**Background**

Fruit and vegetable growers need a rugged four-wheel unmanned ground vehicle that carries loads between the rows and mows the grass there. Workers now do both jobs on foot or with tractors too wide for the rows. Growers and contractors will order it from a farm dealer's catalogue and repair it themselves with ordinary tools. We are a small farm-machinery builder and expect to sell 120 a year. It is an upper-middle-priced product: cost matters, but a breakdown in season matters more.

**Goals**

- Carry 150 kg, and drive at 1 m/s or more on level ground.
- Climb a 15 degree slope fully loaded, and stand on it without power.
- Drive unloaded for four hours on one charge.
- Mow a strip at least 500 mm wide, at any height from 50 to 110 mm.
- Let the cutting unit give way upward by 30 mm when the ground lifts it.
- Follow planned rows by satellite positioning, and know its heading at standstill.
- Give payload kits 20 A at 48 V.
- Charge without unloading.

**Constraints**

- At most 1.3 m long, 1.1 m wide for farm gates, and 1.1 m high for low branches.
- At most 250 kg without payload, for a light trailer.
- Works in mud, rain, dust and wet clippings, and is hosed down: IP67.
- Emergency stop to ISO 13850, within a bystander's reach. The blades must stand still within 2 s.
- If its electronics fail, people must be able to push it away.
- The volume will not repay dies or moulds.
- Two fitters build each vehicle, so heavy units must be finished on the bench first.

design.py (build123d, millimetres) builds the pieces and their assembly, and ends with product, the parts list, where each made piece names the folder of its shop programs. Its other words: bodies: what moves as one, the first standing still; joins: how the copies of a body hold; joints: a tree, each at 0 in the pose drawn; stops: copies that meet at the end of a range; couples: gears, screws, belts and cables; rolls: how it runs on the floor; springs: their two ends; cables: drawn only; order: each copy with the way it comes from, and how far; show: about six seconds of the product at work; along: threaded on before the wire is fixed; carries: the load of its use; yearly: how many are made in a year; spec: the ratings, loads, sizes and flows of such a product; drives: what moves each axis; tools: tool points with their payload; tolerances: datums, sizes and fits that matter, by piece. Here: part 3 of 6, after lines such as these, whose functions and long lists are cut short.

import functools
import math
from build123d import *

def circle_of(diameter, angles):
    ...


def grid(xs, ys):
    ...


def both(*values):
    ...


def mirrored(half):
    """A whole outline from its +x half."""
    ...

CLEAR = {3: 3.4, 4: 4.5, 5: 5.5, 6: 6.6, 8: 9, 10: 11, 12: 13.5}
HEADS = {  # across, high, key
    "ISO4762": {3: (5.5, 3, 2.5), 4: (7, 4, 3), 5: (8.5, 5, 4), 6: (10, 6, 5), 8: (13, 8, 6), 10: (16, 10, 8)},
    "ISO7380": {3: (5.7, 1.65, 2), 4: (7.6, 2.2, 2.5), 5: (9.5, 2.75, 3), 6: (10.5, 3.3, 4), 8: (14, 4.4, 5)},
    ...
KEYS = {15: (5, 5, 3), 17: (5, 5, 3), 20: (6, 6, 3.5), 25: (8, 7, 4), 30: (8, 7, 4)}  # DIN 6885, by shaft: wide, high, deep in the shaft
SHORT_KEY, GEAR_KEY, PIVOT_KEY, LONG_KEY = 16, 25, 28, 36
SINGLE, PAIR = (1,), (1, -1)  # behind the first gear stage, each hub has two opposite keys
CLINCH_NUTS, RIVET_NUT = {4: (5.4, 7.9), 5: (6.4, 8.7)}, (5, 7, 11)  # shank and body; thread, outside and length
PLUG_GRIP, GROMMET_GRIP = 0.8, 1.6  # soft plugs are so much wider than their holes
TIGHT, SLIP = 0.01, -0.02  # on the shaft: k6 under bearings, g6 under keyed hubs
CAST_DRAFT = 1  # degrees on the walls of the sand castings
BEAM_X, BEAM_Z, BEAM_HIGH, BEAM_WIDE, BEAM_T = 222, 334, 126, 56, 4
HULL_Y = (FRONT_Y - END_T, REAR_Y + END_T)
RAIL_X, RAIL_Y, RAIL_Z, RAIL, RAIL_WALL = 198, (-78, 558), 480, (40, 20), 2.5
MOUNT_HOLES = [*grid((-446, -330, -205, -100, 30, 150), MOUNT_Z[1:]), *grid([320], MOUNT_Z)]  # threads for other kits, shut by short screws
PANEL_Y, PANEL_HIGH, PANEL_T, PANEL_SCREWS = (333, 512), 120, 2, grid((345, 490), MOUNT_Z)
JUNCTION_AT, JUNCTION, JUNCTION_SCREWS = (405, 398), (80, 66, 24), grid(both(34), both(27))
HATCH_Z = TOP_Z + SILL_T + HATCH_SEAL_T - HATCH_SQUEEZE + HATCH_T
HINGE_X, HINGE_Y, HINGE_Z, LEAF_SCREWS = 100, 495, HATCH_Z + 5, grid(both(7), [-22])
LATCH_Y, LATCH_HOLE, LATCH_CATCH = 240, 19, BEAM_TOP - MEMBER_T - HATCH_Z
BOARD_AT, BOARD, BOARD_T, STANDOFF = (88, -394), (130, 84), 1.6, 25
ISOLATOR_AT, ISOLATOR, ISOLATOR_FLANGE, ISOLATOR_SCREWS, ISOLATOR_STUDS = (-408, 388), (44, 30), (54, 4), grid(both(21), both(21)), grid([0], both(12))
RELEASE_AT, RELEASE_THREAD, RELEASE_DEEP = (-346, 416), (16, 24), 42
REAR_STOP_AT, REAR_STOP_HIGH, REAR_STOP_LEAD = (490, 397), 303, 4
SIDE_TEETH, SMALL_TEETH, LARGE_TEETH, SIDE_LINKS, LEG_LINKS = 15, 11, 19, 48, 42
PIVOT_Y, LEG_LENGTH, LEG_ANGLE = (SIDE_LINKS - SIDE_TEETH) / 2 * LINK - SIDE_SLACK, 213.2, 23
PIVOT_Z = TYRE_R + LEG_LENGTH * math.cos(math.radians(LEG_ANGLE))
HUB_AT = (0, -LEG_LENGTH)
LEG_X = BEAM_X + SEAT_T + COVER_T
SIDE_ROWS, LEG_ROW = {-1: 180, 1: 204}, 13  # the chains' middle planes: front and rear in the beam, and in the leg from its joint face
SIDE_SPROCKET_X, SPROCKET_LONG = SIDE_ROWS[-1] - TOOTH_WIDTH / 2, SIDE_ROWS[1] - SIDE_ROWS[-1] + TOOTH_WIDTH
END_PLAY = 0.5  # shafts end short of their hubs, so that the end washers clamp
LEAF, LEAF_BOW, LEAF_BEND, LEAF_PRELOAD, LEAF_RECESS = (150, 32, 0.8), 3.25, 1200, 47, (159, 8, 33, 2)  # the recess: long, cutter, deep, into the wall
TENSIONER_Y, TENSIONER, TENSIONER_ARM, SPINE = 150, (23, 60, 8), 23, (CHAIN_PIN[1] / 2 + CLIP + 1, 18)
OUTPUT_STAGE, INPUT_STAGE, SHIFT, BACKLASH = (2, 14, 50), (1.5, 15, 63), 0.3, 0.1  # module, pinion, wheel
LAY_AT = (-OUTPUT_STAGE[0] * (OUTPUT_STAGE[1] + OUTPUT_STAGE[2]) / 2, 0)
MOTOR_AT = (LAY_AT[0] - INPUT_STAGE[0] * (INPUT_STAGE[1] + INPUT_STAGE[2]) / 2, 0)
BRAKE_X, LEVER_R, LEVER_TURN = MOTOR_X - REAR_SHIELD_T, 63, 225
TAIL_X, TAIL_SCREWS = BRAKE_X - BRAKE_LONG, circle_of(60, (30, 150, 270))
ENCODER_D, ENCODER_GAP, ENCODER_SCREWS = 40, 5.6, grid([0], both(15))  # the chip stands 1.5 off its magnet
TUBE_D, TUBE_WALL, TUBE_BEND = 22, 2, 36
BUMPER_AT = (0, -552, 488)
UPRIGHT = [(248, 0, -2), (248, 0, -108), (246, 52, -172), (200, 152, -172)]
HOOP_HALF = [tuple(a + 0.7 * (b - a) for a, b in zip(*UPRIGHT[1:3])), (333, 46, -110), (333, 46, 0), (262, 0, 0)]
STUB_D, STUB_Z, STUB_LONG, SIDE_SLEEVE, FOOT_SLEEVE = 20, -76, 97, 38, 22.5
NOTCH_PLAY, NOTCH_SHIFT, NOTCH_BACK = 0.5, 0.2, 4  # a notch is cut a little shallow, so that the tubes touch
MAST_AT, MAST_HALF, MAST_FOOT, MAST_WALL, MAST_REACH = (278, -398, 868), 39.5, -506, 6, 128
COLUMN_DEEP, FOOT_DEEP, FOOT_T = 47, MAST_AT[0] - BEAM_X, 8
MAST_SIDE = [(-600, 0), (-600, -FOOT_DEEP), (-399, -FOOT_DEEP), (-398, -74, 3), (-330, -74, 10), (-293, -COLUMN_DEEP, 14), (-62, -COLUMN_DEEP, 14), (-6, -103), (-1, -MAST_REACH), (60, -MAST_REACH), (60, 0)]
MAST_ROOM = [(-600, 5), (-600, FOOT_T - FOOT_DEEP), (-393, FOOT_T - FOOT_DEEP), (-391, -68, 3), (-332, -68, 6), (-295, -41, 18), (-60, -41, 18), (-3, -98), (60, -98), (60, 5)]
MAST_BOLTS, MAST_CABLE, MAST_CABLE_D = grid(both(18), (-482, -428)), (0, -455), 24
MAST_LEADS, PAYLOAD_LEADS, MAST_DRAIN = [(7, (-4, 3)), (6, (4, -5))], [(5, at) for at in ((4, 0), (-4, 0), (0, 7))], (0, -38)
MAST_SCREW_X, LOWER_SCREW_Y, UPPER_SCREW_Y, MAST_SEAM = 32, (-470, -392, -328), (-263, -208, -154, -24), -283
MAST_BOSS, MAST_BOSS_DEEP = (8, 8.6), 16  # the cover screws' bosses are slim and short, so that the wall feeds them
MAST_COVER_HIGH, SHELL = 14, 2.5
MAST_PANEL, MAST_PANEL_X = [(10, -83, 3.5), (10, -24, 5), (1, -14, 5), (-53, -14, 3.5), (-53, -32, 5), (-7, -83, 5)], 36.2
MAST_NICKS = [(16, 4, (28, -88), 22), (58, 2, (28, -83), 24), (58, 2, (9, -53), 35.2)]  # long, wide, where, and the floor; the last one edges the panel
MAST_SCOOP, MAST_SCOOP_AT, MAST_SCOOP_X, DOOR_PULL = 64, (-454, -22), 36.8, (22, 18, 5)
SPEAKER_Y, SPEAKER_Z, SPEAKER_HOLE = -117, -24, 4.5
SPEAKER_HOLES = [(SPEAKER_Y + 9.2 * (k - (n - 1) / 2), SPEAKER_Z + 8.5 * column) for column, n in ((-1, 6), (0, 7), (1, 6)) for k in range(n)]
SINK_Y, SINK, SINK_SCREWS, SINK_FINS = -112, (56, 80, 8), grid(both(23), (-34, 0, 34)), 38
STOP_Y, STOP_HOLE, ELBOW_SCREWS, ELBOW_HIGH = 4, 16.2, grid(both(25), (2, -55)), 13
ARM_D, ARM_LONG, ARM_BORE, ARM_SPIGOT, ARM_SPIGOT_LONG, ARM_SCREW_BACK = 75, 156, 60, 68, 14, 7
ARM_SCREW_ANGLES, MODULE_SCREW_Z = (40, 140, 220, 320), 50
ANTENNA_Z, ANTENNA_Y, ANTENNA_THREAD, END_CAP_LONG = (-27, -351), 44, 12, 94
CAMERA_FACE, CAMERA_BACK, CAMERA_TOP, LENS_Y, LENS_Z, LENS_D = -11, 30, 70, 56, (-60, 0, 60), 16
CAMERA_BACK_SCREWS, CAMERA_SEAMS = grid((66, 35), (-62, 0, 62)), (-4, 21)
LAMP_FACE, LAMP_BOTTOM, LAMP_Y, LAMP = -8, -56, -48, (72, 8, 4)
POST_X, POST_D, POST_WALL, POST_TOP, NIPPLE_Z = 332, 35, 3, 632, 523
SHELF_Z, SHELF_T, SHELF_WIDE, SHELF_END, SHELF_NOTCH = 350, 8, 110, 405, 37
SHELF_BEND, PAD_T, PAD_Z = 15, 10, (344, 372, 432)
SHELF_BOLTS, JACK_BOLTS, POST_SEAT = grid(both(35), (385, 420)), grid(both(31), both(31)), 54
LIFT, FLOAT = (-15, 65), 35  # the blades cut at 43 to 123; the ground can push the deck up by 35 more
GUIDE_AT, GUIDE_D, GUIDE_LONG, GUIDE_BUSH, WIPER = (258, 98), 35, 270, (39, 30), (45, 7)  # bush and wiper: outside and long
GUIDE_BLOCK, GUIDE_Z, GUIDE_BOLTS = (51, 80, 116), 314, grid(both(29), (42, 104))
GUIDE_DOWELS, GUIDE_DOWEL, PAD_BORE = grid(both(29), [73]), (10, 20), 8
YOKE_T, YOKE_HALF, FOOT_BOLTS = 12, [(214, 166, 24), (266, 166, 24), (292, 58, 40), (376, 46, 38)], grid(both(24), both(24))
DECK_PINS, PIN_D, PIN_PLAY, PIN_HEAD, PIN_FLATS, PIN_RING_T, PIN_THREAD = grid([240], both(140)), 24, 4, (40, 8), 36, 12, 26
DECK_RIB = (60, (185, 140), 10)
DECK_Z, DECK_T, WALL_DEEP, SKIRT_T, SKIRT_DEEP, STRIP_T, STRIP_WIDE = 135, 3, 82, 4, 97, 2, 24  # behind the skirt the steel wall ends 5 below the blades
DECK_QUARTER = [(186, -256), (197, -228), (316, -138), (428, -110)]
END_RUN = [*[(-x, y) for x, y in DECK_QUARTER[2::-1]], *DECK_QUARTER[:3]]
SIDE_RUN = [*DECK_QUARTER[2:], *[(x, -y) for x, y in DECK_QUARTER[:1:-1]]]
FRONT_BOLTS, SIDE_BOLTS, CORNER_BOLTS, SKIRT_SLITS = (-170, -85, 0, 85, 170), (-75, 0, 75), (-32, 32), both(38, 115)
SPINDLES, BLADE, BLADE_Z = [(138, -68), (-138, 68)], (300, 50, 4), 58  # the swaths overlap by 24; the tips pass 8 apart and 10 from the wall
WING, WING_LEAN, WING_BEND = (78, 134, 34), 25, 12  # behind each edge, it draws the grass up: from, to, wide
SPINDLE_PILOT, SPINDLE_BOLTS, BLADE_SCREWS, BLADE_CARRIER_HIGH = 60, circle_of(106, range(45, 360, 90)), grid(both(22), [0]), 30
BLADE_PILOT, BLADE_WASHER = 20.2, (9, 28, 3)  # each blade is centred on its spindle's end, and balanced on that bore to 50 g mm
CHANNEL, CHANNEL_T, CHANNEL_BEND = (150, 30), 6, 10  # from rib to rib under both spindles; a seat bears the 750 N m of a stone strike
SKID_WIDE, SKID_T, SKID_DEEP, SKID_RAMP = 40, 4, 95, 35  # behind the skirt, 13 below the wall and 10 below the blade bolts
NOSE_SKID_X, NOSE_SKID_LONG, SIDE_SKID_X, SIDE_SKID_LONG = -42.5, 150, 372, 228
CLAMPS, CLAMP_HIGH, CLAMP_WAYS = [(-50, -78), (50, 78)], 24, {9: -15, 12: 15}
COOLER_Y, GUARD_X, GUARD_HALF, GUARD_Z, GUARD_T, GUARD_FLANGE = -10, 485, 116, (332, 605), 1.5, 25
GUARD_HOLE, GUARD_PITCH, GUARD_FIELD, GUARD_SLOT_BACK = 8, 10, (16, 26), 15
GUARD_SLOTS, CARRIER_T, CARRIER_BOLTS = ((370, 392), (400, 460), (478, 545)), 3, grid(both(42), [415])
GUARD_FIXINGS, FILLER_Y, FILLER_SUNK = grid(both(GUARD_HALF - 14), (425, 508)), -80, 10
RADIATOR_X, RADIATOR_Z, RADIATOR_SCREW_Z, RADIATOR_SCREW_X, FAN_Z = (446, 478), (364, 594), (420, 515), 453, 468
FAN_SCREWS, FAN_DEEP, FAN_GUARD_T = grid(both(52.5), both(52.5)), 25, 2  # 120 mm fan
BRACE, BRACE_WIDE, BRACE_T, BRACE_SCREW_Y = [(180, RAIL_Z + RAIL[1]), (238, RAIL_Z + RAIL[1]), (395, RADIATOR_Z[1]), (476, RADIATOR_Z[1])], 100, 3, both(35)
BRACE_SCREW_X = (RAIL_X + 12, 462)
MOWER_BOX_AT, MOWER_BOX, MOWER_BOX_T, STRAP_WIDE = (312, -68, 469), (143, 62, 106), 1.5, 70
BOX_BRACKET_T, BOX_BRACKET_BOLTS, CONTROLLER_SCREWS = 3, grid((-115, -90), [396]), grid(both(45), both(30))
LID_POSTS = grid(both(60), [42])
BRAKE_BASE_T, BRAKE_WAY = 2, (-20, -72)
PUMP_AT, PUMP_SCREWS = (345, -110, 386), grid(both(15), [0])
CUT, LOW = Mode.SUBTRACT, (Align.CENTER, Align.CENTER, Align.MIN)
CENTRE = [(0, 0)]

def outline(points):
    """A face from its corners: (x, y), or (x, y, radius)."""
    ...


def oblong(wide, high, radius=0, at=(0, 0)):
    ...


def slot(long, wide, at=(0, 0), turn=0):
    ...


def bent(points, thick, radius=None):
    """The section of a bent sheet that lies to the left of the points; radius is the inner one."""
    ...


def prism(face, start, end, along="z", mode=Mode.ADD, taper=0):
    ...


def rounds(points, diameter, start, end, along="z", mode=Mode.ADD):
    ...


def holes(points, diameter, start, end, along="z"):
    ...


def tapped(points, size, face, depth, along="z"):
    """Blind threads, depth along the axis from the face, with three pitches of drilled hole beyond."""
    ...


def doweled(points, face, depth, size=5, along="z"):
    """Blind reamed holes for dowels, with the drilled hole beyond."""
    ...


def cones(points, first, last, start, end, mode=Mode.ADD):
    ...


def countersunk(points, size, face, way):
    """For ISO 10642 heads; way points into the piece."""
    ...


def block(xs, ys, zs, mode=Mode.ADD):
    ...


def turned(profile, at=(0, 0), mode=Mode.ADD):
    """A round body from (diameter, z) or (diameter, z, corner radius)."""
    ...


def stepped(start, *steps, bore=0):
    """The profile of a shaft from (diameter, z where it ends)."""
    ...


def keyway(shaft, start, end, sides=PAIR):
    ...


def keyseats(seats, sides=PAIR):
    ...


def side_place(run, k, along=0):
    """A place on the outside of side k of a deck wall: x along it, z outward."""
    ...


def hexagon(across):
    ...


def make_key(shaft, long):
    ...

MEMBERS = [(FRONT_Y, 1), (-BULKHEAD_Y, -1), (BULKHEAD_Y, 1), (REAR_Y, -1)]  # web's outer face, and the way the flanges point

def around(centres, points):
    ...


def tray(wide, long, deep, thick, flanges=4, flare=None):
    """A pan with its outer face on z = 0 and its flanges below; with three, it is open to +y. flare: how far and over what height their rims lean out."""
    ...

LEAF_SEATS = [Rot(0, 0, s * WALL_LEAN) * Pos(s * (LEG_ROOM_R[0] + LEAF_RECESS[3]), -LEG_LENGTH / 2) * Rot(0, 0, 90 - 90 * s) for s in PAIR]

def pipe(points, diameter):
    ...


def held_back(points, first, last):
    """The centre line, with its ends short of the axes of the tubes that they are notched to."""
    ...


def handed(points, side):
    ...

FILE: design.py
def notch(places):
    with Locations(*[Plane(at, z_dir=way) for at, way in places]):
        Cylinder((TUBE_D + NOTCH_PLAY) / 2, 44, mode=CUT)


HOOP_LINE = held_back([*HOOP_HALF, *handed(HOOP_HALF[::-1], -1)], NOTCH_BACK, NOTCH_BACK)
HOOP_NOTCHES = [(Vector(handed(HOOP_HALF, s)[0]), (Vector(handed(UPRIGHT, s)[2]) - Vector(handed(UPRIGHT, s)[1])).normalized()) for s in (1, -1)]
STUB_LINE = held_back([(0, 0, 0), (0, STUB_LONG, 0)], NOTCH_BACK + 2, NOTCH_BACK + 2)
STUB_NOTCHES = [(Vector(0, -NOTCH_SHIFT, 0), Vector(0, 0, 1)), (Vector(0, STUB_LONG + NOTCH_SHIFT, 0), Vector(1, 0, 0))]


def upright_line(side):
    return held_back(handed(UPRIGHT, side), NOTCH_BACK + UPRIGHT[0][2], NOTCH_BACK)


def upright_notches(side):
    return [(Vector(side * UPRIGHT[0][0], 0, NOTCH_SHIFT), Vector(1, 0, 0)), (held_back(handed(UPRIGHT, side), 0, -NOTCH_SHIFT)[-1], Vector(0, 0, 1))]


def notched_tube(line, diameter, notches):
    with BuildPart() as p:
        add(pipe(line, diameter))
        notch(notches)
    return p.part


def make_bumper_hoop():
    return notched_tube(HOOP_LINE, TUBE_D, HOOP_NOTCHES)


def make_left_upright():
    return notched_tube(upright_line(1), TUBE_D, upright_notches(1))


def make_right_upright():
    return notched_tube(upright_line(-1), TUBE_D, upright_notches(-1))


def make_bumper_stub():
    return notched_tube(STUB_LINE, STUB_D, STUB_NOTCHES)


def sleeve_profile(long):
    return stepped(0, (TUBE_D, long), bore=CLEAR[8])

def make_side_sleeve():
    with BuildPart() as p:
        turned(sleeve_profile(SIDE_SLEEVE))
    return p.part


def make_foot_sleeve():
    with BuildPart() as p:
        turned(sleeve_profile(FOOT_SLEEVE))
    return p.part


# Mast
def arch(half, foot, top=0):
    """Round over the arm's axis, square at the foot; cut off square at top if that is given."""
    with BuildSketch() as sketch:
        if top:
            add(oblong(2 * half, top - foot, at=(0, (top + foot) / 2)))
        else:
            with BuildLine():
                ThreePointArc((half, 0), (0, half), (-half, 0))
                Polyline((-half, 0), (-half, foot), (half, foot), (half, 0))
            make_face()
    return sketch.face()


def mast_radius(z, half=MAST_HALF):
    return half + z * math.tan(math.radians(CAST_DRAFT))


LOWER_SCREWS, UPPER_SCREWS = grid(both(MAST_SCREW_X), LOWER_SCREW_Y), [*grid(both(MAST_SCREW_X), UPPER_SCREW_Y), (0, MAST_SCREW_X)]
MAST_SCREWS = [*LOWER_SCREWS, *UPPER_SCREWS]
ARM_SCREW_SUNK = 0.3


def mast_body(inset, side):
    half = MAST_HALF - inset
    with BuildPart() as p:
        prism(arch(half, MAST_FOOT + inset), 0, -MAST_REACH, taper=CAST_DRAFT)
        prism(outline(side), -50, 50, "x", Mode.INTERSECT)
        cones(CENTRE, 2 * half - 0.6, 2 * mast_radius(-MAST_REACH, half) - 0.6, 0, -MAST_REACH)
    return p.part


def mast_room():
    with BuildPart() as p:
        add(mast_body(MAST_WALL, MAST_ROOM))
        cones(MAST_SCREWS, *MAST_BOSS, 0, -MAST_BOSS_DEEP, CUT)
    return p.part


def mast_casting():
    with BuildPart() as p:
        add(mast_body(0, MAST_SIDE))
        add(mast_room(), mode=CUT)
    return p.part


def radial(z, radius):
    return [Pos(0, 0, z) * Rot(0, 0, a) * Pos(radius, 0, 0) * Rot(0, 90, 0) for a in ARM_SCREW_ANGLES]


def sunk_screw_holes(places):
    across, high, _ = HEADS["ISO10642"][3]
    with Locations(*places):
        Cylinder(CLEAR[3] / 2, 12, mode=CUT)
        with Locations((0, 0, -across / 2)):
            Cone(0, across / 2 + 1, across / 2 + 1, align=LOW, mode=CUT)


MAST_ARM_SCREWS = radial(ARM_SCREW_BACK - MAST_REACH, ARM_D / 2 - 0.6)
SINK_SEAT, SINK_POCKET = 1.5, (SINK[0] + 5, SINK[1] + 5, 6, (0, SINK_Y))


def make_mast():
    with BuildPart() as p:
        add(mast_casting())
        holes(CENTRE, ARM_SPIGOT, -MAST_REACH, ARM_SPIGOT_LONG + 1 - MAST_REACH)
        tapped(MAST_SCREWS, 3, 0, -9.5)
        holes(MAST_BOLTS, CLEAR[8], -FOOT_DEEP, FOOT_T - FOOT_DEEP)
        holes(MAST_BOLTS, 15, FOOT_T - 1 - FOOT_DEEP, FOOT_T + 4 - FOOT_DEEP)
        holes([MAST_CABLE], MAST_CABLE_D, -FOOT_DEEP, FOOT_T + 1 - FOOT_DEEP)
        prism(oblong(*SINK_POCKET), -COLUMN_DEEP - 3, SINK_SEAT - COLUMN_DEEP, mode=CUT)
        holes(around([(0, SINK_Y)], SINK_SCREWS), 3, -COLUMN_DEEP, MAST_WALL + 2 - COLUMN_DEEP)
        for side in (-1, 1):
            prism(outline(MAST_PANEL), side * MAST_PANEL_X, side * 45, "x", CUT)
            for long, wide, at, floor in MAST_NICKS:
                prism(slot(long, wide, at, 90), side * floor, side * 45, "x", CUT)
        holes([MAST_SCOOP_AT], MAST_SCOOP, -45, -MAST_SCOOP_X, "x")
        holes(SPEAKER_HOLES, SPEAKER_HOLE, -45, 45, "x")
        holes([(0, ANTENNA_Z[0])], ANTENNA_THREAD, 0, 45, "y")
        holes([MAST_DRAIN], 4, MAST_FOOT, MAST_FOOT + MAST_WALL + 2, "y")
        sunk_screw_holes(MAST_ARM_SCREWS)
    return p.part


COVER_SEAT = 4
UPPER_COVER_HOLE = 3.6  # ISO 273 coarse, for the long printed cover


def mast_cover(foot, top, screws, hole=CLEAR[3]):
    """A shallow shell with a chamfered rim."""
    slope = 7
    with BuildPart() as p:
        prism(arch(MAST_HALF, foot, top), 0, MAST_COVER_HIGH)
        rim = p.faces().sort_by(Axis.Z)[-1].edges().filter_by(lambda e: abs(e.center().Y - MAST_SEAM) > 1)
        chamfer(rim, slope)
        prism(arch(MAST_HALF - slope - 1, foot + slope + 1, top and top - SHELL), 0, MAST_COVER_HIGH - SHELL, mode=CUT)
        rounds(screws, 9, 0, MAST_COVER_HIGH - slope)
        holes(screws, hole, 0, MAST_COVER_HIGH)
        holes(screws, 6.5, COVER_SEAT, MAST_COVER_HIGH)
    return p.part


def make_lower_mast_cover():
    with BuildPart() as p:
        add(mast_cover(MAST_FOOT, MAST_SEAM - 0.2, LOWER_SCREWS))
        door = (0, MAST_SEAM - 54)
        prism(oblong(54, 100, 4, door) - oblong(51, 97, 2.5, door), MAST_COVER_HIGH - 0.8, MAST_COVER_HIGH, mode=CUT)
        prism(oblong(*DOOR_PULL[:2], 4, (0, MAST_SEAM - 17)), MAST_COVER_HIGH, MAST_COVER_HIGH + DOOR_PULL[2], taper=20)
    return p.part


def make_upper_mast_cover():
    with BuildPart() as p:
        add(mast_cover(MAST_SEAM + 0.2, 0, UPPER_SCREWS, UPPER_COVER_HOLE))
        rounds(ELBOW_SCREWS, 7.5, 3, MAST_COVER_HIGH - 1)
        holes(ELBOW_SCREWS, 2.3, 3, MAST_COVER_HIGH)
        holes([(0, STOP_Y)], 30, 0, MAST_COVER_HIGH)
        for x in range(-15, 16, 5):
            block((x - 1.2, x + 1.2), (-148, -101), (MAST_COVER_HIGH - 1.2, MAST_COVER_HIGH), CUT)
    return p.part


def make_elbow_cap():
    middle, long, wide = (0, -32), 126, 62
    with BuildPart() as p:
        prism(slot(long, wide, middle, 90), 0, ELBOW_HIGH - 3, taper=18)
        prism(slot(long - 16, wide - 16, middle, 90), ELBOW_HIGH - 3, ELBOW_HIGH, taper=30)
        prism(slot(long - 24, wide - 24, middle, 90), 0, ELBOW_HIGH - 3, mode=CUT)
        turned([(22, ELBOW_HIGH), (33, ELBOW_HIGH), (30, ELBOW_HIGH + 3), (22, ELBOW_HIGH + 3)], (0, STOP_Y))
        holes([(0, STOP_Y)], STOP_HOLE, 0, ELBOW_HIGH)
        holes(ELBOW_SCREWS, 3.2, 0, ELBOW_HIGH)
        holes(ELBOW_SCREWS, 6.2, 3, ELBOW_HIGH)
    return p.part


def make_stop_button():
    with BuildPart() as p:
        turned([(0, -30), (15, -30), (15, -10), (16, -10), (16, 0), (19, 0), (19, 6), (14, 6), (14, 8), (24, 8), (24, 19, 3), (0, 19)])
    return p.part


def sink_section():
    fins = range(-38, 39, 4)
    return [(-SINK[1] / 2, 0), (SINK[1] / 2, 0), (SINK[1] / 2, 3), *[q for y in fins[::-1] for q in ((y + 0.9, 3), (y + 0.7, SINK[2]), (y - 0.7, SINK[2]), (y - 0.9, 3))], (-SINK[1] / 2, 3)]


def make_heat_sink():
    with BuildPart() as p:
        prism(outline(sink_section()), *both(SINK[0] / 2), "x")
        for s in PAIR:
            block((s * SINK_FINS / 2, s * SINK[0]), both(SINK[1]), (3, SINK[2]), CUT)
        holes(SINK_SCREWS, CLEAR[3], 0, 3)
    return p.part


def make_radio():
    with BuildPart() as p:
        prism(oblong(36, 72, 3), 0, 14)
        block(both(10), (-36, -26), (14, 20))
    return p.part


def make_speaker():
    with BuildPart() as p:
        prism(slot(58, 26), 0, 4)
        rounds(CENTRE, 20, 4, 12)
    return p.part


ARM_HALF = ARM_LONG / 2
ARM_TUBE = stepped(-ARM_HALF - ARM_SPIGOT_LONG, (ARM_SPIGOT - 0.1, -ARM_HALF), (ARM_D, ARM_HALF), (ARM_SPIGOT - 0.1, ARM_HALF + ARM_SPIGOT_LONG), bore=ARM_BORE)
MODULE_SCREWS, CAMERA_CABLE, LAMP_CABLE, PATCH_CABLE, NAVIGATOR_HALF = grid([0], both(MODULE_SCREW_Z)), (0, 65), (7, 25), (20, 58), 54


def make_arm_tube():
    with BuildPart() as p:
        turned(ARM_TUBE)
        with Locations(*[place for z in both(ARM_HALF + ARM_SCREW_BACK) for place in radial(z, ARM_BORE / 2 + 2)]):
            Cylinder(1.5, 8, mode=CUT)
        holes(MODULE_SCREWS, CLEAR[4], 0, ARM_D, "y")
        holes(MODULE_SCREWS, 4, -ARM_D, 0, "y")
        holes([CAMERA_CABLE, PATCH_CABLE], 8, 0, ARM_D, "y")
        holes([LAMP_CABLE], 8, -ARM_D, 0, "y")
    return p.part


def make_navigator():
    with BuildPart() as p:
        rounds(CENTRE, ARM_BORE, *both(NAVIGATOR_HALF))
        block(both(21), (-14, 40), both(60), Mode.INTERSECT)
        holes(MODULE_SCREWS, 4, 18, 40, "y")
    return p.part


END_ANTENNA, INSERT = ANTENNA_Z[1] + MAST_REACH + ARM_LONG, (15, 8)  # threaded insert
COLLAR_SCREW = (17, 40.5)


def collar_holes(z):
    """For the small screws in the front and the back of an antenna's collar."""
    x, y = COLLAR_SCREW
    for s in PAIR:
        holes([(y, z)], 1.8, s * 20, s * (x - 7.5), "x")
        holes([(y, z)], 5, s * 20, s * x, "x")


def make_end_cap():
    with BuildPart() as p:
        turned([(0, 1 - END_CAP_LONG), (50, 1 - END_CAP_LONG), (52, -END_CAP_LONG), (60, -END_CAP_LONG), (ARM_D, 8 - END_CAP_LONG, 3), (ARM_D, 0), (0, 0)])
        rounds([(0, END_ANTENNA)], 36, 0, ANTENNA_Y, "y")
        turned([(0, 4 - END_CAP_LONG), (56, 4 - END_CAP_LONG), (ARM_SPIGOT + 0.2, 11 - END_CAP_LONG), (ARM_SPIGOT + 0.2, 0), (0, 0)], mode=CUT)
        holes([(0, END_ANTENNA)], ANTENNA_THREAD + 0.5, 0, ANTENNA_Y, "y")
        holes([(0, END_ANTENNA)], INSERT[0], ANTENNA_Y - INSERT[1], ANTENNA_Y, "y")
        sunk_screw_holes(radial(-ARM_SCREW_BACK, ARM_D / 2 - ARM_SCREW_SUNK))
        collar_holes(END_ANTENNA)
    return p.part


def make_antenna_saddle():
    with BuildPart() as p:
        rounds(CENTRE, 36, 30, ANTENNA_Y, "y")
        cones(CENTRE, 2 * mast_radius(ANTENNA_Z[0] - 20), 2 * mast_radius(ANTENNA_Z[0] + 20), -20, 20, CUT)
        holes(CENTRE, ANTENNA_THREAD + 0.5, 0, ANTENNA_Y, "y")
        collar_holes(0)
    return p.part


def make_antenna():
    with BuildPart() as p:
        turned([(0, -12), (ANTENNA_THREAD, -12), (ANTENNA_THREAD, 0), (38, 0), (40, 4), (57, 7, 1), (58, 12, 1.5), (42, 16), (39, 19), (34, 63, 2), (0, 63)])
    return p.part


def module_side(top, corner):
    way = math.copysign(1, top)
    return outline([(y * way, z) for z, y in mirrored([(ARM_HALF, 10), (ARM_HALF, abs(top) - corner), (ARM_HALF - corner, abs(top))])])


CAMERA_FLOOR, CAMERA_FOOT, CAMERA_SCREWS, WINDOW_T = 41, 48, grid([8], both(30)), 2


def camera_window(play):
    return outline([(y, z) for z, y in mirrored([(74 + play, 43 - play), (74 + play, 59), (66, 67 + play)])])


def make_camera_housing():
    with BuildPart() as p:
        prism(module_side(CAMERA_TOP, 10), CAMERA_FACE, CAMERA_BACK, "x")
        block((-50, 0), (0, 30), both(100), CUT)
        holes(CENTRE, ARM_D, -100, 100)
        block((CAMERA_FACE + 4, CAMERA_BACK), (CAMERA_FLOOR, CAMERA_TOP - 3), both(ARM_HALF - 8), CUT)
        rounds(CAMERA_BACK_SCREWS[:3], 6.5, CAMERA_BACK - 9, CAMERA_BACK, "x")
        for x, s in grid(CAMERA_SEAMS, PAIR):
            block((x - 0.5, x + 0.5), (0, CAMERA_TOP), (s * (ARM_HALF - 0.8), s * ARM_LONG), CUT)
        prism(camera_window(0.2), CAMERA_FACE, CAMERA_FACE + WINDOW_T, "x", CUT)
        holes(grid([LENS_Y], LENS_Z), LENS_D + 0.5, CAMERA_FACE, 0, "x")
        holes(CAMERA_BACK_SCREWS, 2.3, CAMERA_BACK - 8, CAMERA_BACK, "x")
        holes(MODULE_SCREWS, CLEAR[4], 0, CAMERA_FLOOR, "y")
        holes(MODULE_SCREWS, 9, CAMERA_FLOOR, CAMERA_TOP, "y")
        holes(CAMERA_SCREWS, CLEAR[3], CAMERA_FLOOR, CAMERA_TOP, "y")
        holes([CAMERA_CABLE], 8, 0, CAMERA_FLOOR + 1, "y")
        holes([PATCH_CABLE], 4, 0, CAMERA_TOP, "y")
    return p.part


def make_camera_back():
    with BuildPart() as p:
        prism(module_side(CAMERA_TOP, 10), 0, 3, "x")
        block((0, 3), (0, 24), both(100), CUT)
        holes(CAMERA_BACK_SCREWS, 3.2, 0, 3, "x")
        for y in range(43, 60, 4):
            block((1.5, 3), (y - 1.2, y + 1.2), both(52), CUT)
    return p.part


def make_camera_window():
    with BuildPart() as p:
        prism(camera_window(0), 0, WINDOW_T, "x")
        holes(grid([LENS_Y], LENS_Z), LENS_D + 0.5, 0, WINDOW_T, "x")
    return p.part


def make_camera():
    with BuildPart() as p:
        block((CAMERA_FACE + 4.5, 16), (CAMERA_FOOT, CAMERA_TOP - 3), both(69))
        rounds(grid([LENS_Y], LENS_Z), LENS_D, CAMERA_FACE + 0.5, 0, "x")
        holes(grid([LENS_Y], LENS_Z), 8, CAMERA_FACE, CAMERA_FACE + 1.5, "x")
        holes(CAMERA_SCREWS, 3, CAMERA_TOP - 11, CAMERA_TOP, "y")
    return p.part


def make_patch_antenna():
    with BuildPart() as p:
        prism(oblong(34, 126, 4), 0, 5, "y", taper=25)
        holes(around([(-9.5, 0)], CAMERA_SCREWS), 7, 0, 2.5, "y")
    return p.part


LAMP_SEAT = -44


def make_lamp_housing():
    with BuildPart() as p:
        prism(module_side(LAMP_BOTTOM, 11), LAMP_FACE, CAMERA_BACK - 2, "x")
        block((-50, 0), (-30, 0), both(100), CUT)
        holes(CENTRE, ARM_D, -100, 100)
        block((LAMP_FACE + 6, CAMERA_BACK - 6), (LAMP_BOTTOM + 3, -20), both(40), CUT)
        prism(slot(LAMP[0] + 0.4, LAMP[1] + 0.4, (LAMP_Y, 0), 90), LAMP_FACE, LAMP_FACE + LAMP[2] - 0.5, "x", CUT)
        holes([(LAMP_Y, 25)], 5, LAMP_FACE, 0, "x")
        holes(MODULE_SCREWS, CLEAR[4], LAMP_BOTTOM, 0, "y")
        holes(MODULE_SCREWS, 8.5, LAMP_BOTTOM, LAMP_SEAT, "y")
    return p.part


def make_light_bar():
    with BuildPart() as p:
        prism(slot(*LAMP[:2], turn=90), 0, LAMP[2], "x")
    return p.part


# Deck lift
SHELF_TOPS = (436, 430)


def make_jack_bracket():
    """Origin: on the shelf, under the post."""
    inner, outer, low = BEAM_X + PAD_T - POST_X, SHELF_END - POST_X, lambda points: [(y, z - SHELF_Z) for y, z in points]
    with BuildPart() as p:
        prism(bent([(inner, SHELF_TOPS[0] - SHELF_Z), (inner, -SHELF_T), (outer, -SHELF_T), (outer, SHELF_TOPS[1] - SHELF_Z)], SHELF_T, SHELF_BEND), *both(SHELF_WIDE / 2), "y")
        prism(slot(SHELF_WIDE + SHELF_NOTCH, SHELF_NOTCH, (0, SHELF_WIDE / 2), 90), -SHELF_T, 0, mode=CUT)
        holes(JACK_BOLTS, 8, -SHELF_T, 0)
        holes(low(SHELF_BOLTS), CLEAR[8], inner, inner + SHELF_T, "x")
        holes(low(CARRIER_BOLTS), 8, outer - SHELF_T, outer, "x")
    return p.part


JACK_COLLAR, SET_SCREW_Z, LIFT_SCREW_D, JACK_NOSE = (50, 72), 65, 24, (36, -20)
YOKE_Z = DECK_Z + FLOAT
FOOT_Z = YOKE_Z + YOKE_T - SHELF_Z


def make_jack():
    with BuildPart() as p:
        prism(oblong(76, 76, 6), 0, 14)
        turned([(0, JACK_NOSE[1]), JACK_NOSE, (JACK_NOSE[0], 14), (66, 14), (66, 58, 5), (JACK_COLLAR[0], 58), JACK_COLLAR, (0, JACK_COLLAR[1])])
        rounds([(0, 36)], 40, 20, 62, "y")
        rounds([(0, 36)], 48, 62, 128, "y")
        holes(CENTRE, LIFT_SCREW_D + 0.1, JACK_NOSE[1], POST_SEAT)
        holes(CENTRE, POST_D + 0.1, POST_SEAT, JACK_COLLAR[1])
        holes([(0, SET_SCREW_Z)], 6, *both(30), "y")
        holes(JACK_BOLTS, CLEAR[8], 0, 14)
    return p.part


def make_jack_screw():
    """Its foot floats 3 each way, so that the guides take all side load; the inside of that coupling is not drawn"""
    with BuildPart() as p:
        turned([(0, 0), (84, 0), (84, 8), (JACK_NOSE[0], 8), (JACK_NOSE[0], 22), (LIFT_SCREW_D, 22), (LIFT_SCREW_D, 300), (0, 300)])
        holes(FOOT_BOLTS, CLEAR[6], 0, 8)
    return p.part


def make_bellows():
    """Rubber, stretched between the jack's nose and the screw's foot."""
    folds, start, end = 11, 22, JACK_NOSE[1] - FOOT_Z
    ridge = lambda less: [((56 if k % 2 else 41) - less, start + (end - start) * k / (2 * folds)) for k in range(1, 2 * folds)]
    with BuildPart() as p:
        turned([(JACK_NOSE[0], 12), (40, 12), (40, start), *ridge(0), (40, end), (40, end + 10), (JACK_NOSE[0], end + 10), (JACK_NOSE[0], end), *ridge(4)[::-1], (JACK_NOSE[0], start)])
    return p.part


POST_LONG = POST_TOP - 3 - SHELF_Z - POST_SEAT


def make_post():
    with BuildPart() as p:
        rounds(CENTRE, POST_D, 0, POST_LONG)
        holes(CENTRE, POST_D - 2 * POST_WALL, 0, POST_LONG)
        holes([(0, NIPPLE_Z - SHELF_Z - POST_SEAT)], 8, 0, POST_D, "x")
    return p.part


def make_post_plug():
    with BuildPart() as p:
        bore = POST_D - 2 * POST_WALL
        turned([(25, -10), (bore - 1, -10), (bore + PLUG_GRIP, -8), (bore + PLUG_GRIP, 0), (POST_D, 0), (POST_D, 3, 1), (0, 3), (0, 0), (25, 0)])
    return p.part


def make_grease_nipple():
    with BuildPart() as p:
        turned([(0, -4), (8, -4), (8, 0), (6, 0), (6, 7), (9, 9, 1), (9, 14, 2), (0, 14)])
        prism(hexagon(9), 0, 4)
    return p.part


GUIDE_BACK = BEAM_X + PAD_T - GUIDE_AT[0]
GUIDE_COLUMN, COLUMN_THREAD = stepped(0, (GUIDE_D, GUIDE_LONG)), 27


def make_guide_block():
    """Origin: on the column's axis, at the foot."""
    with BuildPart() as p:
        block((GUIDE_BACK, GUIDE_BACK + GUIDE_BLOCK[0]), both(GUIDE_BLOCK[1] / 2), (0, GUIDE_BLOCK[2]))
        holes(CENTRE, GUIDE_BUSH[0], 0, GUIDE_BLOCK[2])
        for end, way in ((0, 1), (GUIDE_BLOCK[2], -1)):
            holes(CENTRE, WIPER[0], end, end + way * WIPER[1])
            cones(CENTRE, WIPER[0] + 1, WIPER[0], end, end + way * 0.5, CUT)
        holes(GUIDE_BOLTS, CLEAR[10], GUIDE_BACK, GUIDE_BACK + GUIDE_BLOCK[0], "x")
        doweled(GUIDE_DOWELS, GUIDE_BACK, GUIDE_DOWEL[1] - PAD_BORE + 0.5, GUIDE_DOWEL[0], "x")
    return p.part


def make_guide_bush():
    outside, long = GUIDE_BUSH
    with BuildPart() as p:
        turned(stepped(-long, (outside + 0.04, 0), bore=GUIDE_D + 0.1))
    return p.part


def make_guide_column():
    with BuildPart() as p:
        turned(GUIDE_COLUMN)
        tapped(CENTRE, 12, 0, COLUMN_THREAD)
    return p.part


YOKE_COLUMN = [(GUIDE_AT[0] - POST_X, GUIDE_AT[1])]


def lift_yoke_blank():
    half = [(x - POST_X, y, r) for x, y, r in YOKE_HALF]
    with BuildPart() as p:
        prism(outline([*half, *[(x, -y, r) for x, y, r in half[::-1]]]), 0, YOKE_T)
        holes(around([(-POST_X, 0)], DECK_PINS), PIN_D + PIN_PLAY, 0, YOKE_T)
    return p.part


def make_lift_yoke():
    """Origin: under the jack"""
    with BuildPart() as p:
        add(lift_yoke_blank())
        holes(FOOT_BOLTS, 6, 0, YOKE_T)
        holes(YOKE_COLUMN, CLEAR[12], 0, YOKE_T)
        countersunk(YOKE_COLUMN, 12, 0, 1)
    return p.part


PIN_LONG = FLOAT + YOKE_T + PIN_RING_T
DECK_PIN = stepped(0, (PIN_D, PIN_LONG), (PIN_HEAD[0], PIN_LONG + PIN_HEAD[1]))


def make_deck_pin():
    with BuildPart() as p:
        turned(DECK_PIN)
        for s in PAIR:
            block((s * PIN_FLATS / 2, s * PIN_HEAD[0]), both(PIN_HEAD[0]), (PIN_LONG, PIN_LONG + PIN_HEAD[1]), CUT)
        tapped(CENTRE, 12, 0, PIN_THREAD)
    return p.part


# Deck. Plate, walls and skirts have their origin in the middle of the plate's top.
END_STRIPS = [(0, CORNER_BOLTS), (2, FRONT_BOLTS), (4, CORNER_BOLTS)]
SIDE_STRIPS = [(0, CORNER_BOLTS), (1, SIDE_BOLTS), (2, CORNER_BOLTS)]


def skirt_bolts(run, strips):
    return [side_place(run, k, along) for k, bolts in strips for along in bolts]


def band_holes(run, strips):
    with Locations(*skirt_bolts(run, strips)):
        Cylinder(CLEAR[6] / 2, 2 * SKIRT_T + 2, mode=CUT)


def trimmed(run, by):
    return [tuple(v)[:2] for v in held_back(run, by, by)]


def make_deck_plate():
    quarter = [(*at, 2 * DECK_T) for at in DECK_QUARTER]
    with BuildPart() as p:
        prism(outline(mirrored([*quarter, *[(x, -y, r) for x, y, r in quarter[::-1]]])), -DECK_T, 0)
        holes(SPINDLES, SPINDLE_PILOT + 0.5, -DECK_T, 0)
        holes(around(SPINDLES, SPINDLE_BOLTS), CLEAR[6], -DECK_T, 0)
        holes(CLAMPS, CLEAR[6], -DECK_T, 0)
        holes(mirrored(DECK_PINS), CLEAR[12], -DECK_T, 0)
    return p.part


RIB_X, CHANNEL_TURN = DECK_PINS[0][0], math.degrees(math.atan2(SPINDLES[0][1], SPINDLES[0][0]))
NOSE_SKID_Y = DECK_QUARTER[0][1] + DECK_T + NOSE_SKID_LONG / 2


def make_deck_rib():
    """Takes the spindle channel's end to two deck pins"""
    half, (inner, outer) = DECK_RIB[0] / 2, DECK_RIB[1]
    with BuildPart() as p:
        prism(outline([(-half, -inner, 5), (half, -outer, 5), (half, outer, 5), (-half, inner, 5)]), 0, DECK_RIB[2])
        holes(around([(-RIB_X, 0)], DECK_PINS), CLEAR[12], 0, DECK_RIB[2])
    return p.part


def make_spindle_channel():
    """x runs through both spindles. Its web ends on the ribs' edges"""
    (wide, deep), lean = CHANNEL, math.radians(CHANNEL_TURN)
    edge, flat = wide / 2 + 1, wide / 2 - CHANNEL_T - CHANNEL_BEND - 1
    reach = lambda y: (RIB_X - DECK_RIB[0] / 2 + y * math.sin(lean)) / math.cos(lean)
    end = [(reach(-flat), -edge), (reach(-flat), -flat), (reach(flat), flat), (reach(edge), flat), (reach(edge), edge)]
    turned_back = lambda points: [tuple(Vector(*at).rotate(Axis.Z, -CHANNEL_TURN))[:2] for at in points]
    with BuildPart() as p:
        prism(bent(mirrored([(wide / 2, -deep), (wide / 2, 0)]), CHANNEL_T, CHANNEL_BEND), *both(2 * RIB_X), "x")
        prism(outline([*end, *[(-x, -y) for x, y in end]]), -deep, 0, mode=Mode.INTERSECT)
        holes(turned_back(SPINDLES), SPINDLE_PILOT + 1, -CHANNEL_T, 0)
        holes(turned_back(around(SPINDLES, SPINDLE_BOLTS)), CLEAR[6], -CHANNEL_T, 0)
    return p.part


def skid(long):
    """Its ramps start at the lower edge of the deck's wall"""
    with BuildPart() as p:
        prism(bent(mirrored([(long / 2, -DECK_T), (long / 2, -WALL_DEEP), (long / 2 - SKID_RAMP, -SKID_DEEP)])[::-1], SKID_T), *both(SKID_WIDE / 2), "x")
    return p.part


def make_nose_skid():
    return skid(NOSE_SKID_LONG)


def make_side_skid():
    return skid(SIDE_SKID_LONG)


def deck_wall(run, strips):
    with BuildPart() as p:
        prism(bent(trimmed(run, 0.5), DECK_T), -WALL_DEEP, -DECK_T)
        band_holes(run, strips)
    return p.part


def make_end_wall():
    return deck_wall(END_RUN, END_STRIPS)


def make_side_wall():
    return deck_wall(SIDE_RUN, SIDE_STRIPS)


def skirt(run, strips, slits=()):
    with BuildPart() as p:
        prism(bent(trimmed(run, 2)[::-1], SKIRT_T, 2 * DECK_T), -SKIRT_DEEP, 0)
        band_holes(run, strips)
        for x in slits:
            block((x - 1, x + 1), (run[2][1] - 10, run[2][1] + 1), (-SKIRT_DEEP, -STRIP_WIDE - 4), CUT)
    return p.part


def make_end_skirt():
    return skirt(END_RUN, END_STRIPS, SKIRT_SLITS)


def make_side_skirt():
    return skirt(SIDE_RUN, SIDE_STRIPS)


def clamp_strip(bolts, over):
    with BuildPart() as p:
        prism(oblong(2 * (bolts[-1] + over), STRIP_WIDE, 2), 0, STRIP_T)
        holes(grid(bolts, [0]), CLEAR[6], 0, STRIP_T)
    return p.part


def make_front_strip():
    return clamp_strip(FRONT_BOLTS, 14)


def make_side_strip():
    return clamp_strip(SIDE_BOLTS, 30)


def make_corner_strip():
    return clamp_strip(CORNER_BOLTS, 18)


CARRIER_Z = BLADE_Z + BLADE[2] - DECK_Z
SPINDLE_SEATS, SPINDLE_END = [(20, CARRIER_Z + 19, SHORT_KEY)], CARRIER_Z - BLADE[2] + END_PLAY


def make_blade_motor():
    with BuildPart() as p:
        turned([(26.2, -28), (SPINDLE_PILOT - 8, -28), (SPINDLE_PILOT, -20), (SPINDLE_PILOT, 0), (120, 0), (120, 10), (90, 10), (90, 78), (94, 78), (94, 90, 3), (0, 90), (0, 72), (52, 72), (52, 12), (26.2, 12)])
        holes(SPINDLE_BOLTS, 6, 0, 10)
        block(both(14), (-58, -40), (46, 76))
        rounds([(0, 22), (0, 36)], 9, 40, 58, "y")
    return p.part


def make_blade_rotor():
    with BuildPart() as p:
        turned([(0, SPINDLE_END), (19, SPINDLE_END), (20 + SLIP, SPINDLE_END + 0.5), (20 + SLIP, CARRIER_Z + BLADE_CARRIER_HIGH), (26, CARRIER_Z + BLADE_CARRIER_HIGH), (26, 12.1), (51, 12.1), (51, 71.9), (0, 71.9)])
        keyseats(SPINDLE_SEATS, SINGLE)
        holes(CENTRE, 8, SPINDLE_END, CARRIER_Z + 30)
    return p.part


BLADE_CARRIER = stepped(0, (56, 10), (36, BLADE_CARRIER_HIGH), bore=20)


def make_blade_carrier():
    with BuildPart() as p:
        turned(BLADE_CARRIER)
        holes([(y, x) for x, y in BLADE_SCREWS], 6, 0, 10)
        keyway(20, 0, BLADE_CARRIER_HIGH, SINGLE)
    return p.part


BLADE_EDGE, BLADE_BEVEL = 80, 30


def make_blade():
    (long, wide, thick), (reach, rise) = BLADE, circle_of(2 * WING[2], [WING_LEAN])[0]
    root = -wide / 2 - 2 * thick
    wing = [(root - reach, rise), (root, 0), (0, 0)]
    with BuildPart() as p:
        rounds(CENTRE, long, 0, thick)
        block(both(long), both(wide / 2), (0, thick), Mode.INTERSECT)
        holes(CENTRE, BLADE_PILOT, 0, thick)
        holes(BLADE_SCREWS, CLEAR[6], 0, thick)
        for s in (-1, 1):
            run = thick / math.tan(math.radians(BLADE_BEVEL))
            prism(outline([(s * wide / 2, 0), (s * wide / 2, thick), (s * (wide / 2 - run), thick)]), s * (BLADE_EDGE - long / 2), -s * long / 2, "x", CUT)
            prism(Rot(0, 90 - 90 * s, 0) * bent(wing, thick, WING_BEND), -s * WING[0], -s * WING[1], "x")
    return p.part


def make_hose_clamp():
    with BuildPart() as p:
        prism(oblong(28, 56, 3), 0, CLAMP_HIGH)
        for diameter, y in CLAMP_WAYS.items():
            holes([(y, CLAMP_HIGH / 2)], diameter, -15, 15, "x")
        holes(CENTRE, CLEAR[6], 0, CLAMP_HIGH)
    return p.part


# Cooler. Its pieces have their origin in the guard's face, at the foot.
def cooler_side(points):
    return outline([(x - GUARD_X, z - GUARD_Z[0], *r) for x, z, *r in points])


def guard_holes():
    columns, rows = GUARD_FIELD
    spots = [((k - (columns - 1 - row % 2) / 2) * GUARD_PITCH, 28 + row * GUARD_PITCH * math.sqrt(3) / 2) for row in range(rows) for k in range(columns - row % 2)]
    return [(y, z) for y, z in spots if abs(y) > 32 or z > 66]


def make_guard():
    low, high = GUARD_Z
    with BuildPart() as p:
        prism(bent([(-GUARD_FLANGE, -GUARD_HALF), (0, -GUARD_HALF), (0, GUARD_HALF), (-GUARD_FLANGE, GUARD_HALF)], GUARD_T), 0, high - low)
        inner, bend = GUARD_X - GUARD_FLANGE, GUARD_X - 3 * GUARD_T
        prism(cooler_side([(inner, low + 13), (bend, low), (GUARD_X + 1, low), (GUARD_X + 1, high), (bend, high), (inner, high - 28)]), *both(GUARD_HALF), "y", Mode.INTERSECT)
        for start, end in GUARD_SLOTS:
            prism(slot(end - start, CLEAR[5], (-GUARD_SLOT_BACK, (start + end) / 2 - low), 90), *both(GUARD_HALF), "y", CUT)
        holes(guard_holes(), GUARD_HOLE, -GUARD_T, 0, "x")
        holes([(y, z - low) for y, z in GUARD_FIXINGS], CLEAR[6], -GUARD_T, 0, "x")
    return p.part


CARRIER_HALF = GUARD_HALF - GUARD_T
GUARD_SCREWS = [(-GUARD_SLOT_BACK, z - GUARD_Z[0]) for z in (GUARD_SLOTS[0][0] + 8, GUARD_SLOTS[-1][1] - 8)]
RADIATOR_SCREWS = [(RADIATOR_SCREW_X - GUARD_X, z - GUARD_Z[0]) for z in RADIATOR_SCREW_Z]

def make_side_carrier():
    back, front = SHELF_END - GUARD_X, -6
    with BuildPart() as p:
        prism(bent([(front, CARRIER_HALF), (back, CARRIER_HALF), (back, -CARRIER_HALF), (front, -CARRIER_HALF)], CARRIER_T), 0, GUARD_Z[1] - GUARD_Z[0])
        prism(cooler_side([(400, 398), (446, 398, 18), (457, 346, 3), (478, 346, 3), (478, 572, 3), (457, 572, 3), (446, 535, 18), (400, 535)]), *both(GUARD_HALF), "y", Mode.INTERSECT)
        holes([(y - COOLER_Y, z - GUARD_Z[0]) for y, z in CARRIER_BOLTS], CLEAR[8], back, back + CARRIER_T, "x")
        prism(oblong(150, 76, 15, (0, 478 - GUARD_Z[0])), back, back + CARRIER_T, "x", CUT)
        holes(GUARD_SCREWS, CLINCH_NUTS[5][0], *both(GUARD_HALF), "y")
        holes(RADIATOR_SCREWS, CLEAR[5], *both(GUARD_HALF), "y")
    return p.part


def make_radiator():
    xs, (low, high), half = [x - GUARD_X for x in RADIATOR_X], [z - GUARD_Z[0] for z in RADIATOR_Z], CARRIER_HALF - CARRIER_T
    with BuildPart() as p:
        block(xs, both(half - 6), (low, high - 20))
        rounds(RADIATOR_SCREWS, 12, -half, half, "y")
        block(xs, both(50), (high - 20, high))
        with Locations(*[(sum(xs) / 2, y, (low + high) / 2) for y in range(-90, 91, 6) if abs(abs(y) - FAN_SCREWS[-1][0]) > 5]):
            Box(40, 3, high - low - 56, mode=CUT)
        holes(RADIATOR_SCREWS, 5, half - 12, half, "y")
        holes(RADIATOR_SCREWS, 5, 12 - half, -half, "y")
        holes(grid([BRACE_SCREW_X[1] - GUARD_X], BRACE_SCREW_Y), 5, high - 12, high)
        holes(around([(0, FAN_Z - GUARD_Z[0])], FAN_SCREWS), 4, xs[0], xs[0] + 10, "x")
        rounds(grid([sum(xs) / 2], both(60)), 9, low - 14, low)
        rounds([(sum(xs) / 2, FILLER_Y)], 22, high - 20, high - FILLER_SUNK)
        holes([(sum(xs) / 2, FILLER_Y)], 16, high - 20, high - FILLER_SUNK)
    return p.part


def make_radiator_cap():
    with BuildPart() as p:
        turned([(0, -8), (16, -8), (16, 0), (30, 0), (30, 6, 2), (0, 6)])
        prism(slot(42, 10, turn=90), 3, 6)
    return p.part


def make_fan():
    with BuildPart() as p:
        prism(oblong(120, 120, 6), 0, FAN_DEEP)
        holes(CENTRE, 116, 0, FAN_DEEP)
        rounds(CENTRE, 44, 0, FAN_DEEP - 1)
        with Locations((0, 0, 14)), PolarLocations(36, 7):
            Box(38, 22, 1.5, rotation=(35, 0, 0))
        for turn in range(0, 180, 45):
            prism(Rot(0, 0, turn) * oblong(118, 5), 0, 3)
        holes(FAN_SCREWS, CLEAR[4], 0, FAN_DEEP)
    return p.part


def make_fan_guard():
    with BuildPart() as p:
        for diameter in range(120, 20, -14):
            rounds(CENTRE, diameter, 0, FAN_GUARD_T)
            holes(CENTRE, diameter - 4, 0, FAN_GUARD_T)
        for turn in both(45):
            prism(slot(148, 3, turn=turn), 0, FAN_GUARD_T)
        rounds(FAN_SCREWS, 9, 0, FAN_GUARD_T)
        holes(FAN_SCREWS, CLEAR[4], 0, FAN_GUARD_T)
    return p.part


def make_brace():
    """Origin: on the left rail."""
    run = [(x - RAIL_X, z - BRACE[0][1]) for x, z in BRACE]
    slant = Vector(run[2][0] - run[1][0], 0, run[2][1])
    with BuildPart() as p:
        prism(bent(run, BRACE_T), *both(BRACE_WIDE / 2), "y")
        on = Plane(Vector(run[1][0], 0, 0) + slant / 2, x_dir=slant, z_dir=(-slant.Z, 0, slant.X))
        extrude(on * oblong(slant.length - 44, BRACE_WIDE - 34, 8), amount=BRACE_T + 1, both=True, mode=CUT)
        holes(grid([BRACE_SCREW_X[0] - RAIL_X, BRACE_SCREW_X[1] - RAIL_X], BRACE_SCREW_Y), CLEAR[5], -1, run[2][1] + BRACE_T)
    return p.part


# Mower box. Its bracket and controller have their origin in the middle of its back, the box and strap in the middle of its front.
def make_box_bracket():
    x0, y0, z0 = MOWER_BOX_AT
    inner, outer, low = BEAM_X - x0, MOWER_BOX[0] / 2, PUMP_AT[2] - 12 - z0
    with BuildPart() as p:
        prism(bent([(outer, BOX_BRACKET_T), (inner, BOX_BRACKET_T), (inner, -60)], BOX_BRACKET_T), low, MOWER_BOX[2] / 2)
        block((inner - 1, -outer), (-70, 10), (432 - z0, 100), CUT)
        holes([(y - y0, z - z0) for y, z in BOX_BRACKET_BOLTS], CLEAR[6], inner, inner + BOX_BRACKET_T, "x")
        holes([*CONTROLLER_SCREWS, *around([(PUMP_AT[0] - x0, PUMP_AT[2] - z0)], PUMP_SCREWS)], CLEAR[5], 0, BOX_BRACKET_T, "y")
        holes([BRAKE_WAY], 22, 0, BOX_BRACKET_T, "y")
    return p.part


def make_blade_brake():
    """On the back of the bracket, under the controller's screws"""
    with BuildPart() as p:
        prism(oblong(104, 74, 4), 0, BRAKE_BASE_T, "y")
        prism(oblong(74, 42, 3), BRAKE_BASE_T, 22, "y")
        holes(CONTROLLER_SCREWS, CLEAR[5], 0, BRAKE_BASE_T, "y")
    return p.part


def make_mower_box():
    """A pan, open to the back; z points to the front."""
    wide, deep, high = MOWER_BOX
    with BuildPart() as p:
        tray(wide, high, deep, MOWER_BOX_T)
        holes([(0, -deep / 2)], CLEAR[4], *both(high), "y")
        holes(LID_POSTS, CLEAR[3], -MOWER_BOX_T, 0)
        block((-66, -38), (-high, 0), (-deep, 50 - deep), CUT)
    return p.part


def make_box_strap():
    half, deep = MOWER_BOX[2] / 2 + MOWER_BOX_T, MOWER_BOX[1]
    with BuildPart() as p:
        prism(bent([(half, 4 - deep), (half, MOWER_BOX_T), (-half, MOWER_BOX_T), (-half, 4 - deep)], MOWER_BOX_T, 2 * MOWER_BOX_T), *both(STRAP_WIDE / 2), "x")
        holes([(0, -deep / 2)], CLEAR[4], *both(2 * half), "y")
    return p.part


LID_INSIDE = MOWER_BOX_T - MOWER_BOX[1]


def make_mower_controller():
    half = MOWER_BOX[2] / 2 - MOWER_BOX_T
    with BuildPart() as p:
        block(both(32), (-52, 0), both(half))
        block(both(64), (-46, 0), (14 - half, half - 4))
        rounds(LID_POSTS, 8, LID_INSIDE, -46, "y")
        holes(LID_POSTS, 3, LID_INSIDE, LID_INSIDE + 9, "y")
        holes(CONTROLLER_SCREWS, 5, -12, 0, "y")
        holes([(0, -MOWER_BOX[1] / 2)], 4, half - 10, half)
        holes([(0, -MOWER_BOX[1] / 2)], 4, -half, 10 - half)
    return p.part


PUMP_BACK = MOWER_BOX_AT[1] - PUMP_AT[1]


def make_pump():
    with BuildPart() as p:
        rounds(CENTRE, 38, -24, 22, "x")
        block(both(21), (0, PUMP_BACK), both(9))
        holes(PUMP_SCREWS, 5, PUMP_BACK - 12, PUMP_BACK, "y")
        holes(CENTRE, 10, 12, 22, "x")
    return p.part


def make_pump_tee():
    with BuildPart() as p:
        rounds(CENTRE, 10, -8, 0, "x")
        prism(hexagon(17), 0, 22, "x")
        rounds([(11, 0)], 12, -16, 14)
        prism(Pos(11, 0) * hexagon(14), 14, 21)
        holes(CENTRE, 10, 13, 22, "x")
    return p.part


def make_pump_pipe():
    with BuildLine() as path:
        FilletPolyline((-8, 0, 0), (44, 0, 0), (44, 0, -24), radius=10)
    with BuildPart() as p:
        with BuildSketch(Plane.YZ.offset(-8)):
            Circle(5)
            Circle(3.5, mode=CUT)
        sweep(path=path.wire())
    return p.part


# Places
SIDES, CORNERS = (1, -1), [(1, -1), (1, 1), (-1, -1), (-1, 1)]  # left, right; left front, left rear, right front, right rear
OVER, ABOUT = Rot(180, 0, 0), Rot(0, 180, 0)


def across(side, y, z):
    """z points outward from the robot's middle plane, y up."""
    return Plane((0, y, z), x_dir=(0, side, 0), z_dir=(side, 0, 0)).location


def facing(origin, way):
    """z points to the front (-1) or the rear (1), y up."""
    return Plane(origin, x_dir=(-way, 0, 0), z_dir=(0, way, 0)).location


def spread(piece, frames, z=0, points=CENTRE, turn=Location()):
    return [piece.moved(frame * Pos(x, y, z) * turn) for frame in frames for x, y in points]


def keys(frames, origin, seats, sides=PAIR):
    return [make_key(shaft, long).moved(frame * Rot(0, 0, 90 - 90 * s) * Pos(shaft / 2 - KEYS[shaft][2], 0, origin + z)) for frame in frames for shaft, z, long in seats for s in sides]


CHAIN_PHASE = -LEG_ANGLE * SMALL_TEETH / 360 % 1
ROTOR_TURN = (INPUT_STAGE[2] / 2 % 1 + 0.5) * 360 / INPUT_STAGE[1]
GROUND, DECK, BUMPER = [Location()], Pos(0, 0, DECK_Z), Pos(BUMPER_AT)
DRIVES = [across(s, 0, PIVOT_Z) for s in SIDES]
OUTPUTS, LAYS = [d * Rot(0, 0, -90) for d in DRIVES], [d * Pos(*LAY_AT) for d in DRIVES]
MOTORS = [d * Pos(*MOTOR_AT) for d in DRIVES]
ROTORS = [m * Rot(0, 0, ROTOR_TURN) for m in MOTORS]
BRAKES, TAILS = ([m * Pos(0, 0, x) * ABOUT for m in MOTORS] for x in (BRAKE_X, TAIL_X))
ENCODERS = [t * Pos(0, 0, ENCODER_GAP + BOARD_T) * ABOUT for t in TAILS]
PIVOTS = [across(s, e * PIVOT_Y, PIVOT_Z) * Rot(0, 0, 90) for s, e in CORNERS]
LEGS = [p * Rot(0, 0, s * e * LEG_ANGLE - 90) for p, (s, e) in zip(PIVOTS, CORNERS)]
BARRELS = [leg * Pos(*HUB_AT) for leg in LEGS]
HUBS = [b * Rot(0, 0, (s * e * CHAIN_PHASE + round((90 - s * e * LEG_ANGLE) * LARGE_TEETH / 360 - s * e * CHAIN_PHASE)) * 360 / LARGE_TEETH - 90) for b, (s, e) in zip(BARRELS, CORNERS)]
LEG_CHAINS = [leg * Pos(0, 0, LEG_X + LEG_ROW) * Rot(0, 90 - 90 * s * e, 0) for leg, (s, e) in zip(LEGS, CORNERS)]
SIDE_SPROCKETS = [p * Pos(0, 0, SIDE_SPROCKET_X + SPROCKET_LONG / 2) * Rot(90 + 90 * e, 0, 0) * Pos(0, 0, -SPROCKET_LONG / 2) for p, (s, e) in zip(PIVOTS, CORNERS)]
SIDE_CHAINS = [across(s, 0, PIVOT_Z) * Pos(0, 0, SIDE_ROWS[e]) * Rot(0, 0, 90 * s * e) * Rot(0, 90 + 90 * s * e, 0) for s, e in CORNERS]
TENSIONERS = [Pos(s * SIDE_ROWS[e], e * TENSIONER_Y, PIVOT_Z) * Rot(0, 0, 90 + 90 * s * e) for s, e in CORNERS]
LEAF_PLACES = [leg * seat * Pos(0, 0, LEG_X + (LEAF_RECESS[2] - LEAF[1]) / 2) for leg in LEGS for seat in LEAF_SEATS]
MEMBER_PLACES = [Pos(0, y, BEAM_Z + BEAM_HIGH / 2) * Rot(0, 0, 90 - 90 * way) for y, way in MEMBERS]
MOUNTS, PANEL_PLACES = ([across(s, *at) for s in SIDES for at in points] for points in (MOUNT_HOLES, PANEL_SCREWS))
JUNCTION_PLACE = [across(1, *JUNCTION_AT) * Pos(0, 0, BEAM_X + PANEL_T)]
ISOLATOR_PLACE, RELEASE_PLACE = ([across(-1, *at) * Pos(0, 0, BEAM_X)] for at in (ISOLATOR_AT, RELEASE_AT))
REAR_STOP_PLACE = [across(-1, *REAR_STOP_AT) * Pos(0, 0, BEAM_X + PANEL_T)]
BOXES = [facing((0, y, BEAM_Z + BEAM_HIGH / 2), way) for y, way in zip(HULL_Y, (-1, 1))]
HINGES, LATCH = [Pos(x, HINGE_Y, HINGE_Z) for x in both(HINGE_X)], [Pos(0, LATCH_Y, HATCH_Z)]
MAST = [Plane(MAST_AT, x_dir=(0, 1, 0), z_dir=(1, 0, 0)).location]
ARM, END_CAP = ([MAST[0] * Pos(0, 0, -MAST_REACH - z)] for z in (ARM_HALF, ARM_LONG))
SINK_PLACE = [MAST[0] * Pos(0, SINK_Y, SINK_SEAT - COLUMN_DEEP) * ABOUT]
SPEAKERS = [MAST[0] * Plane((e * mast_radius(SPEAKER_Z, MAST_HALF - MAST_WALL), SPEAKER_Y, SPEAKER_Z), x_dir=(0, 1, 0), z_dir=(-e, 0, math.tan(math.radians(CAST_DRAFT)))).location for e in (-1, 1)]
UPWARD, DOWNWARD, REARWARD = Rot(-90, 0, 0), Rot(90, 0, 0), Rot(0, 90, 0)
JACKS, GUIDES = [Pos(s * POST_X, 0, SHELF_Z) for s in SIDES], [Rot(0, 0, 90 - 90 * s) * Pos(*GUIDE_AT) for s in SIDES]
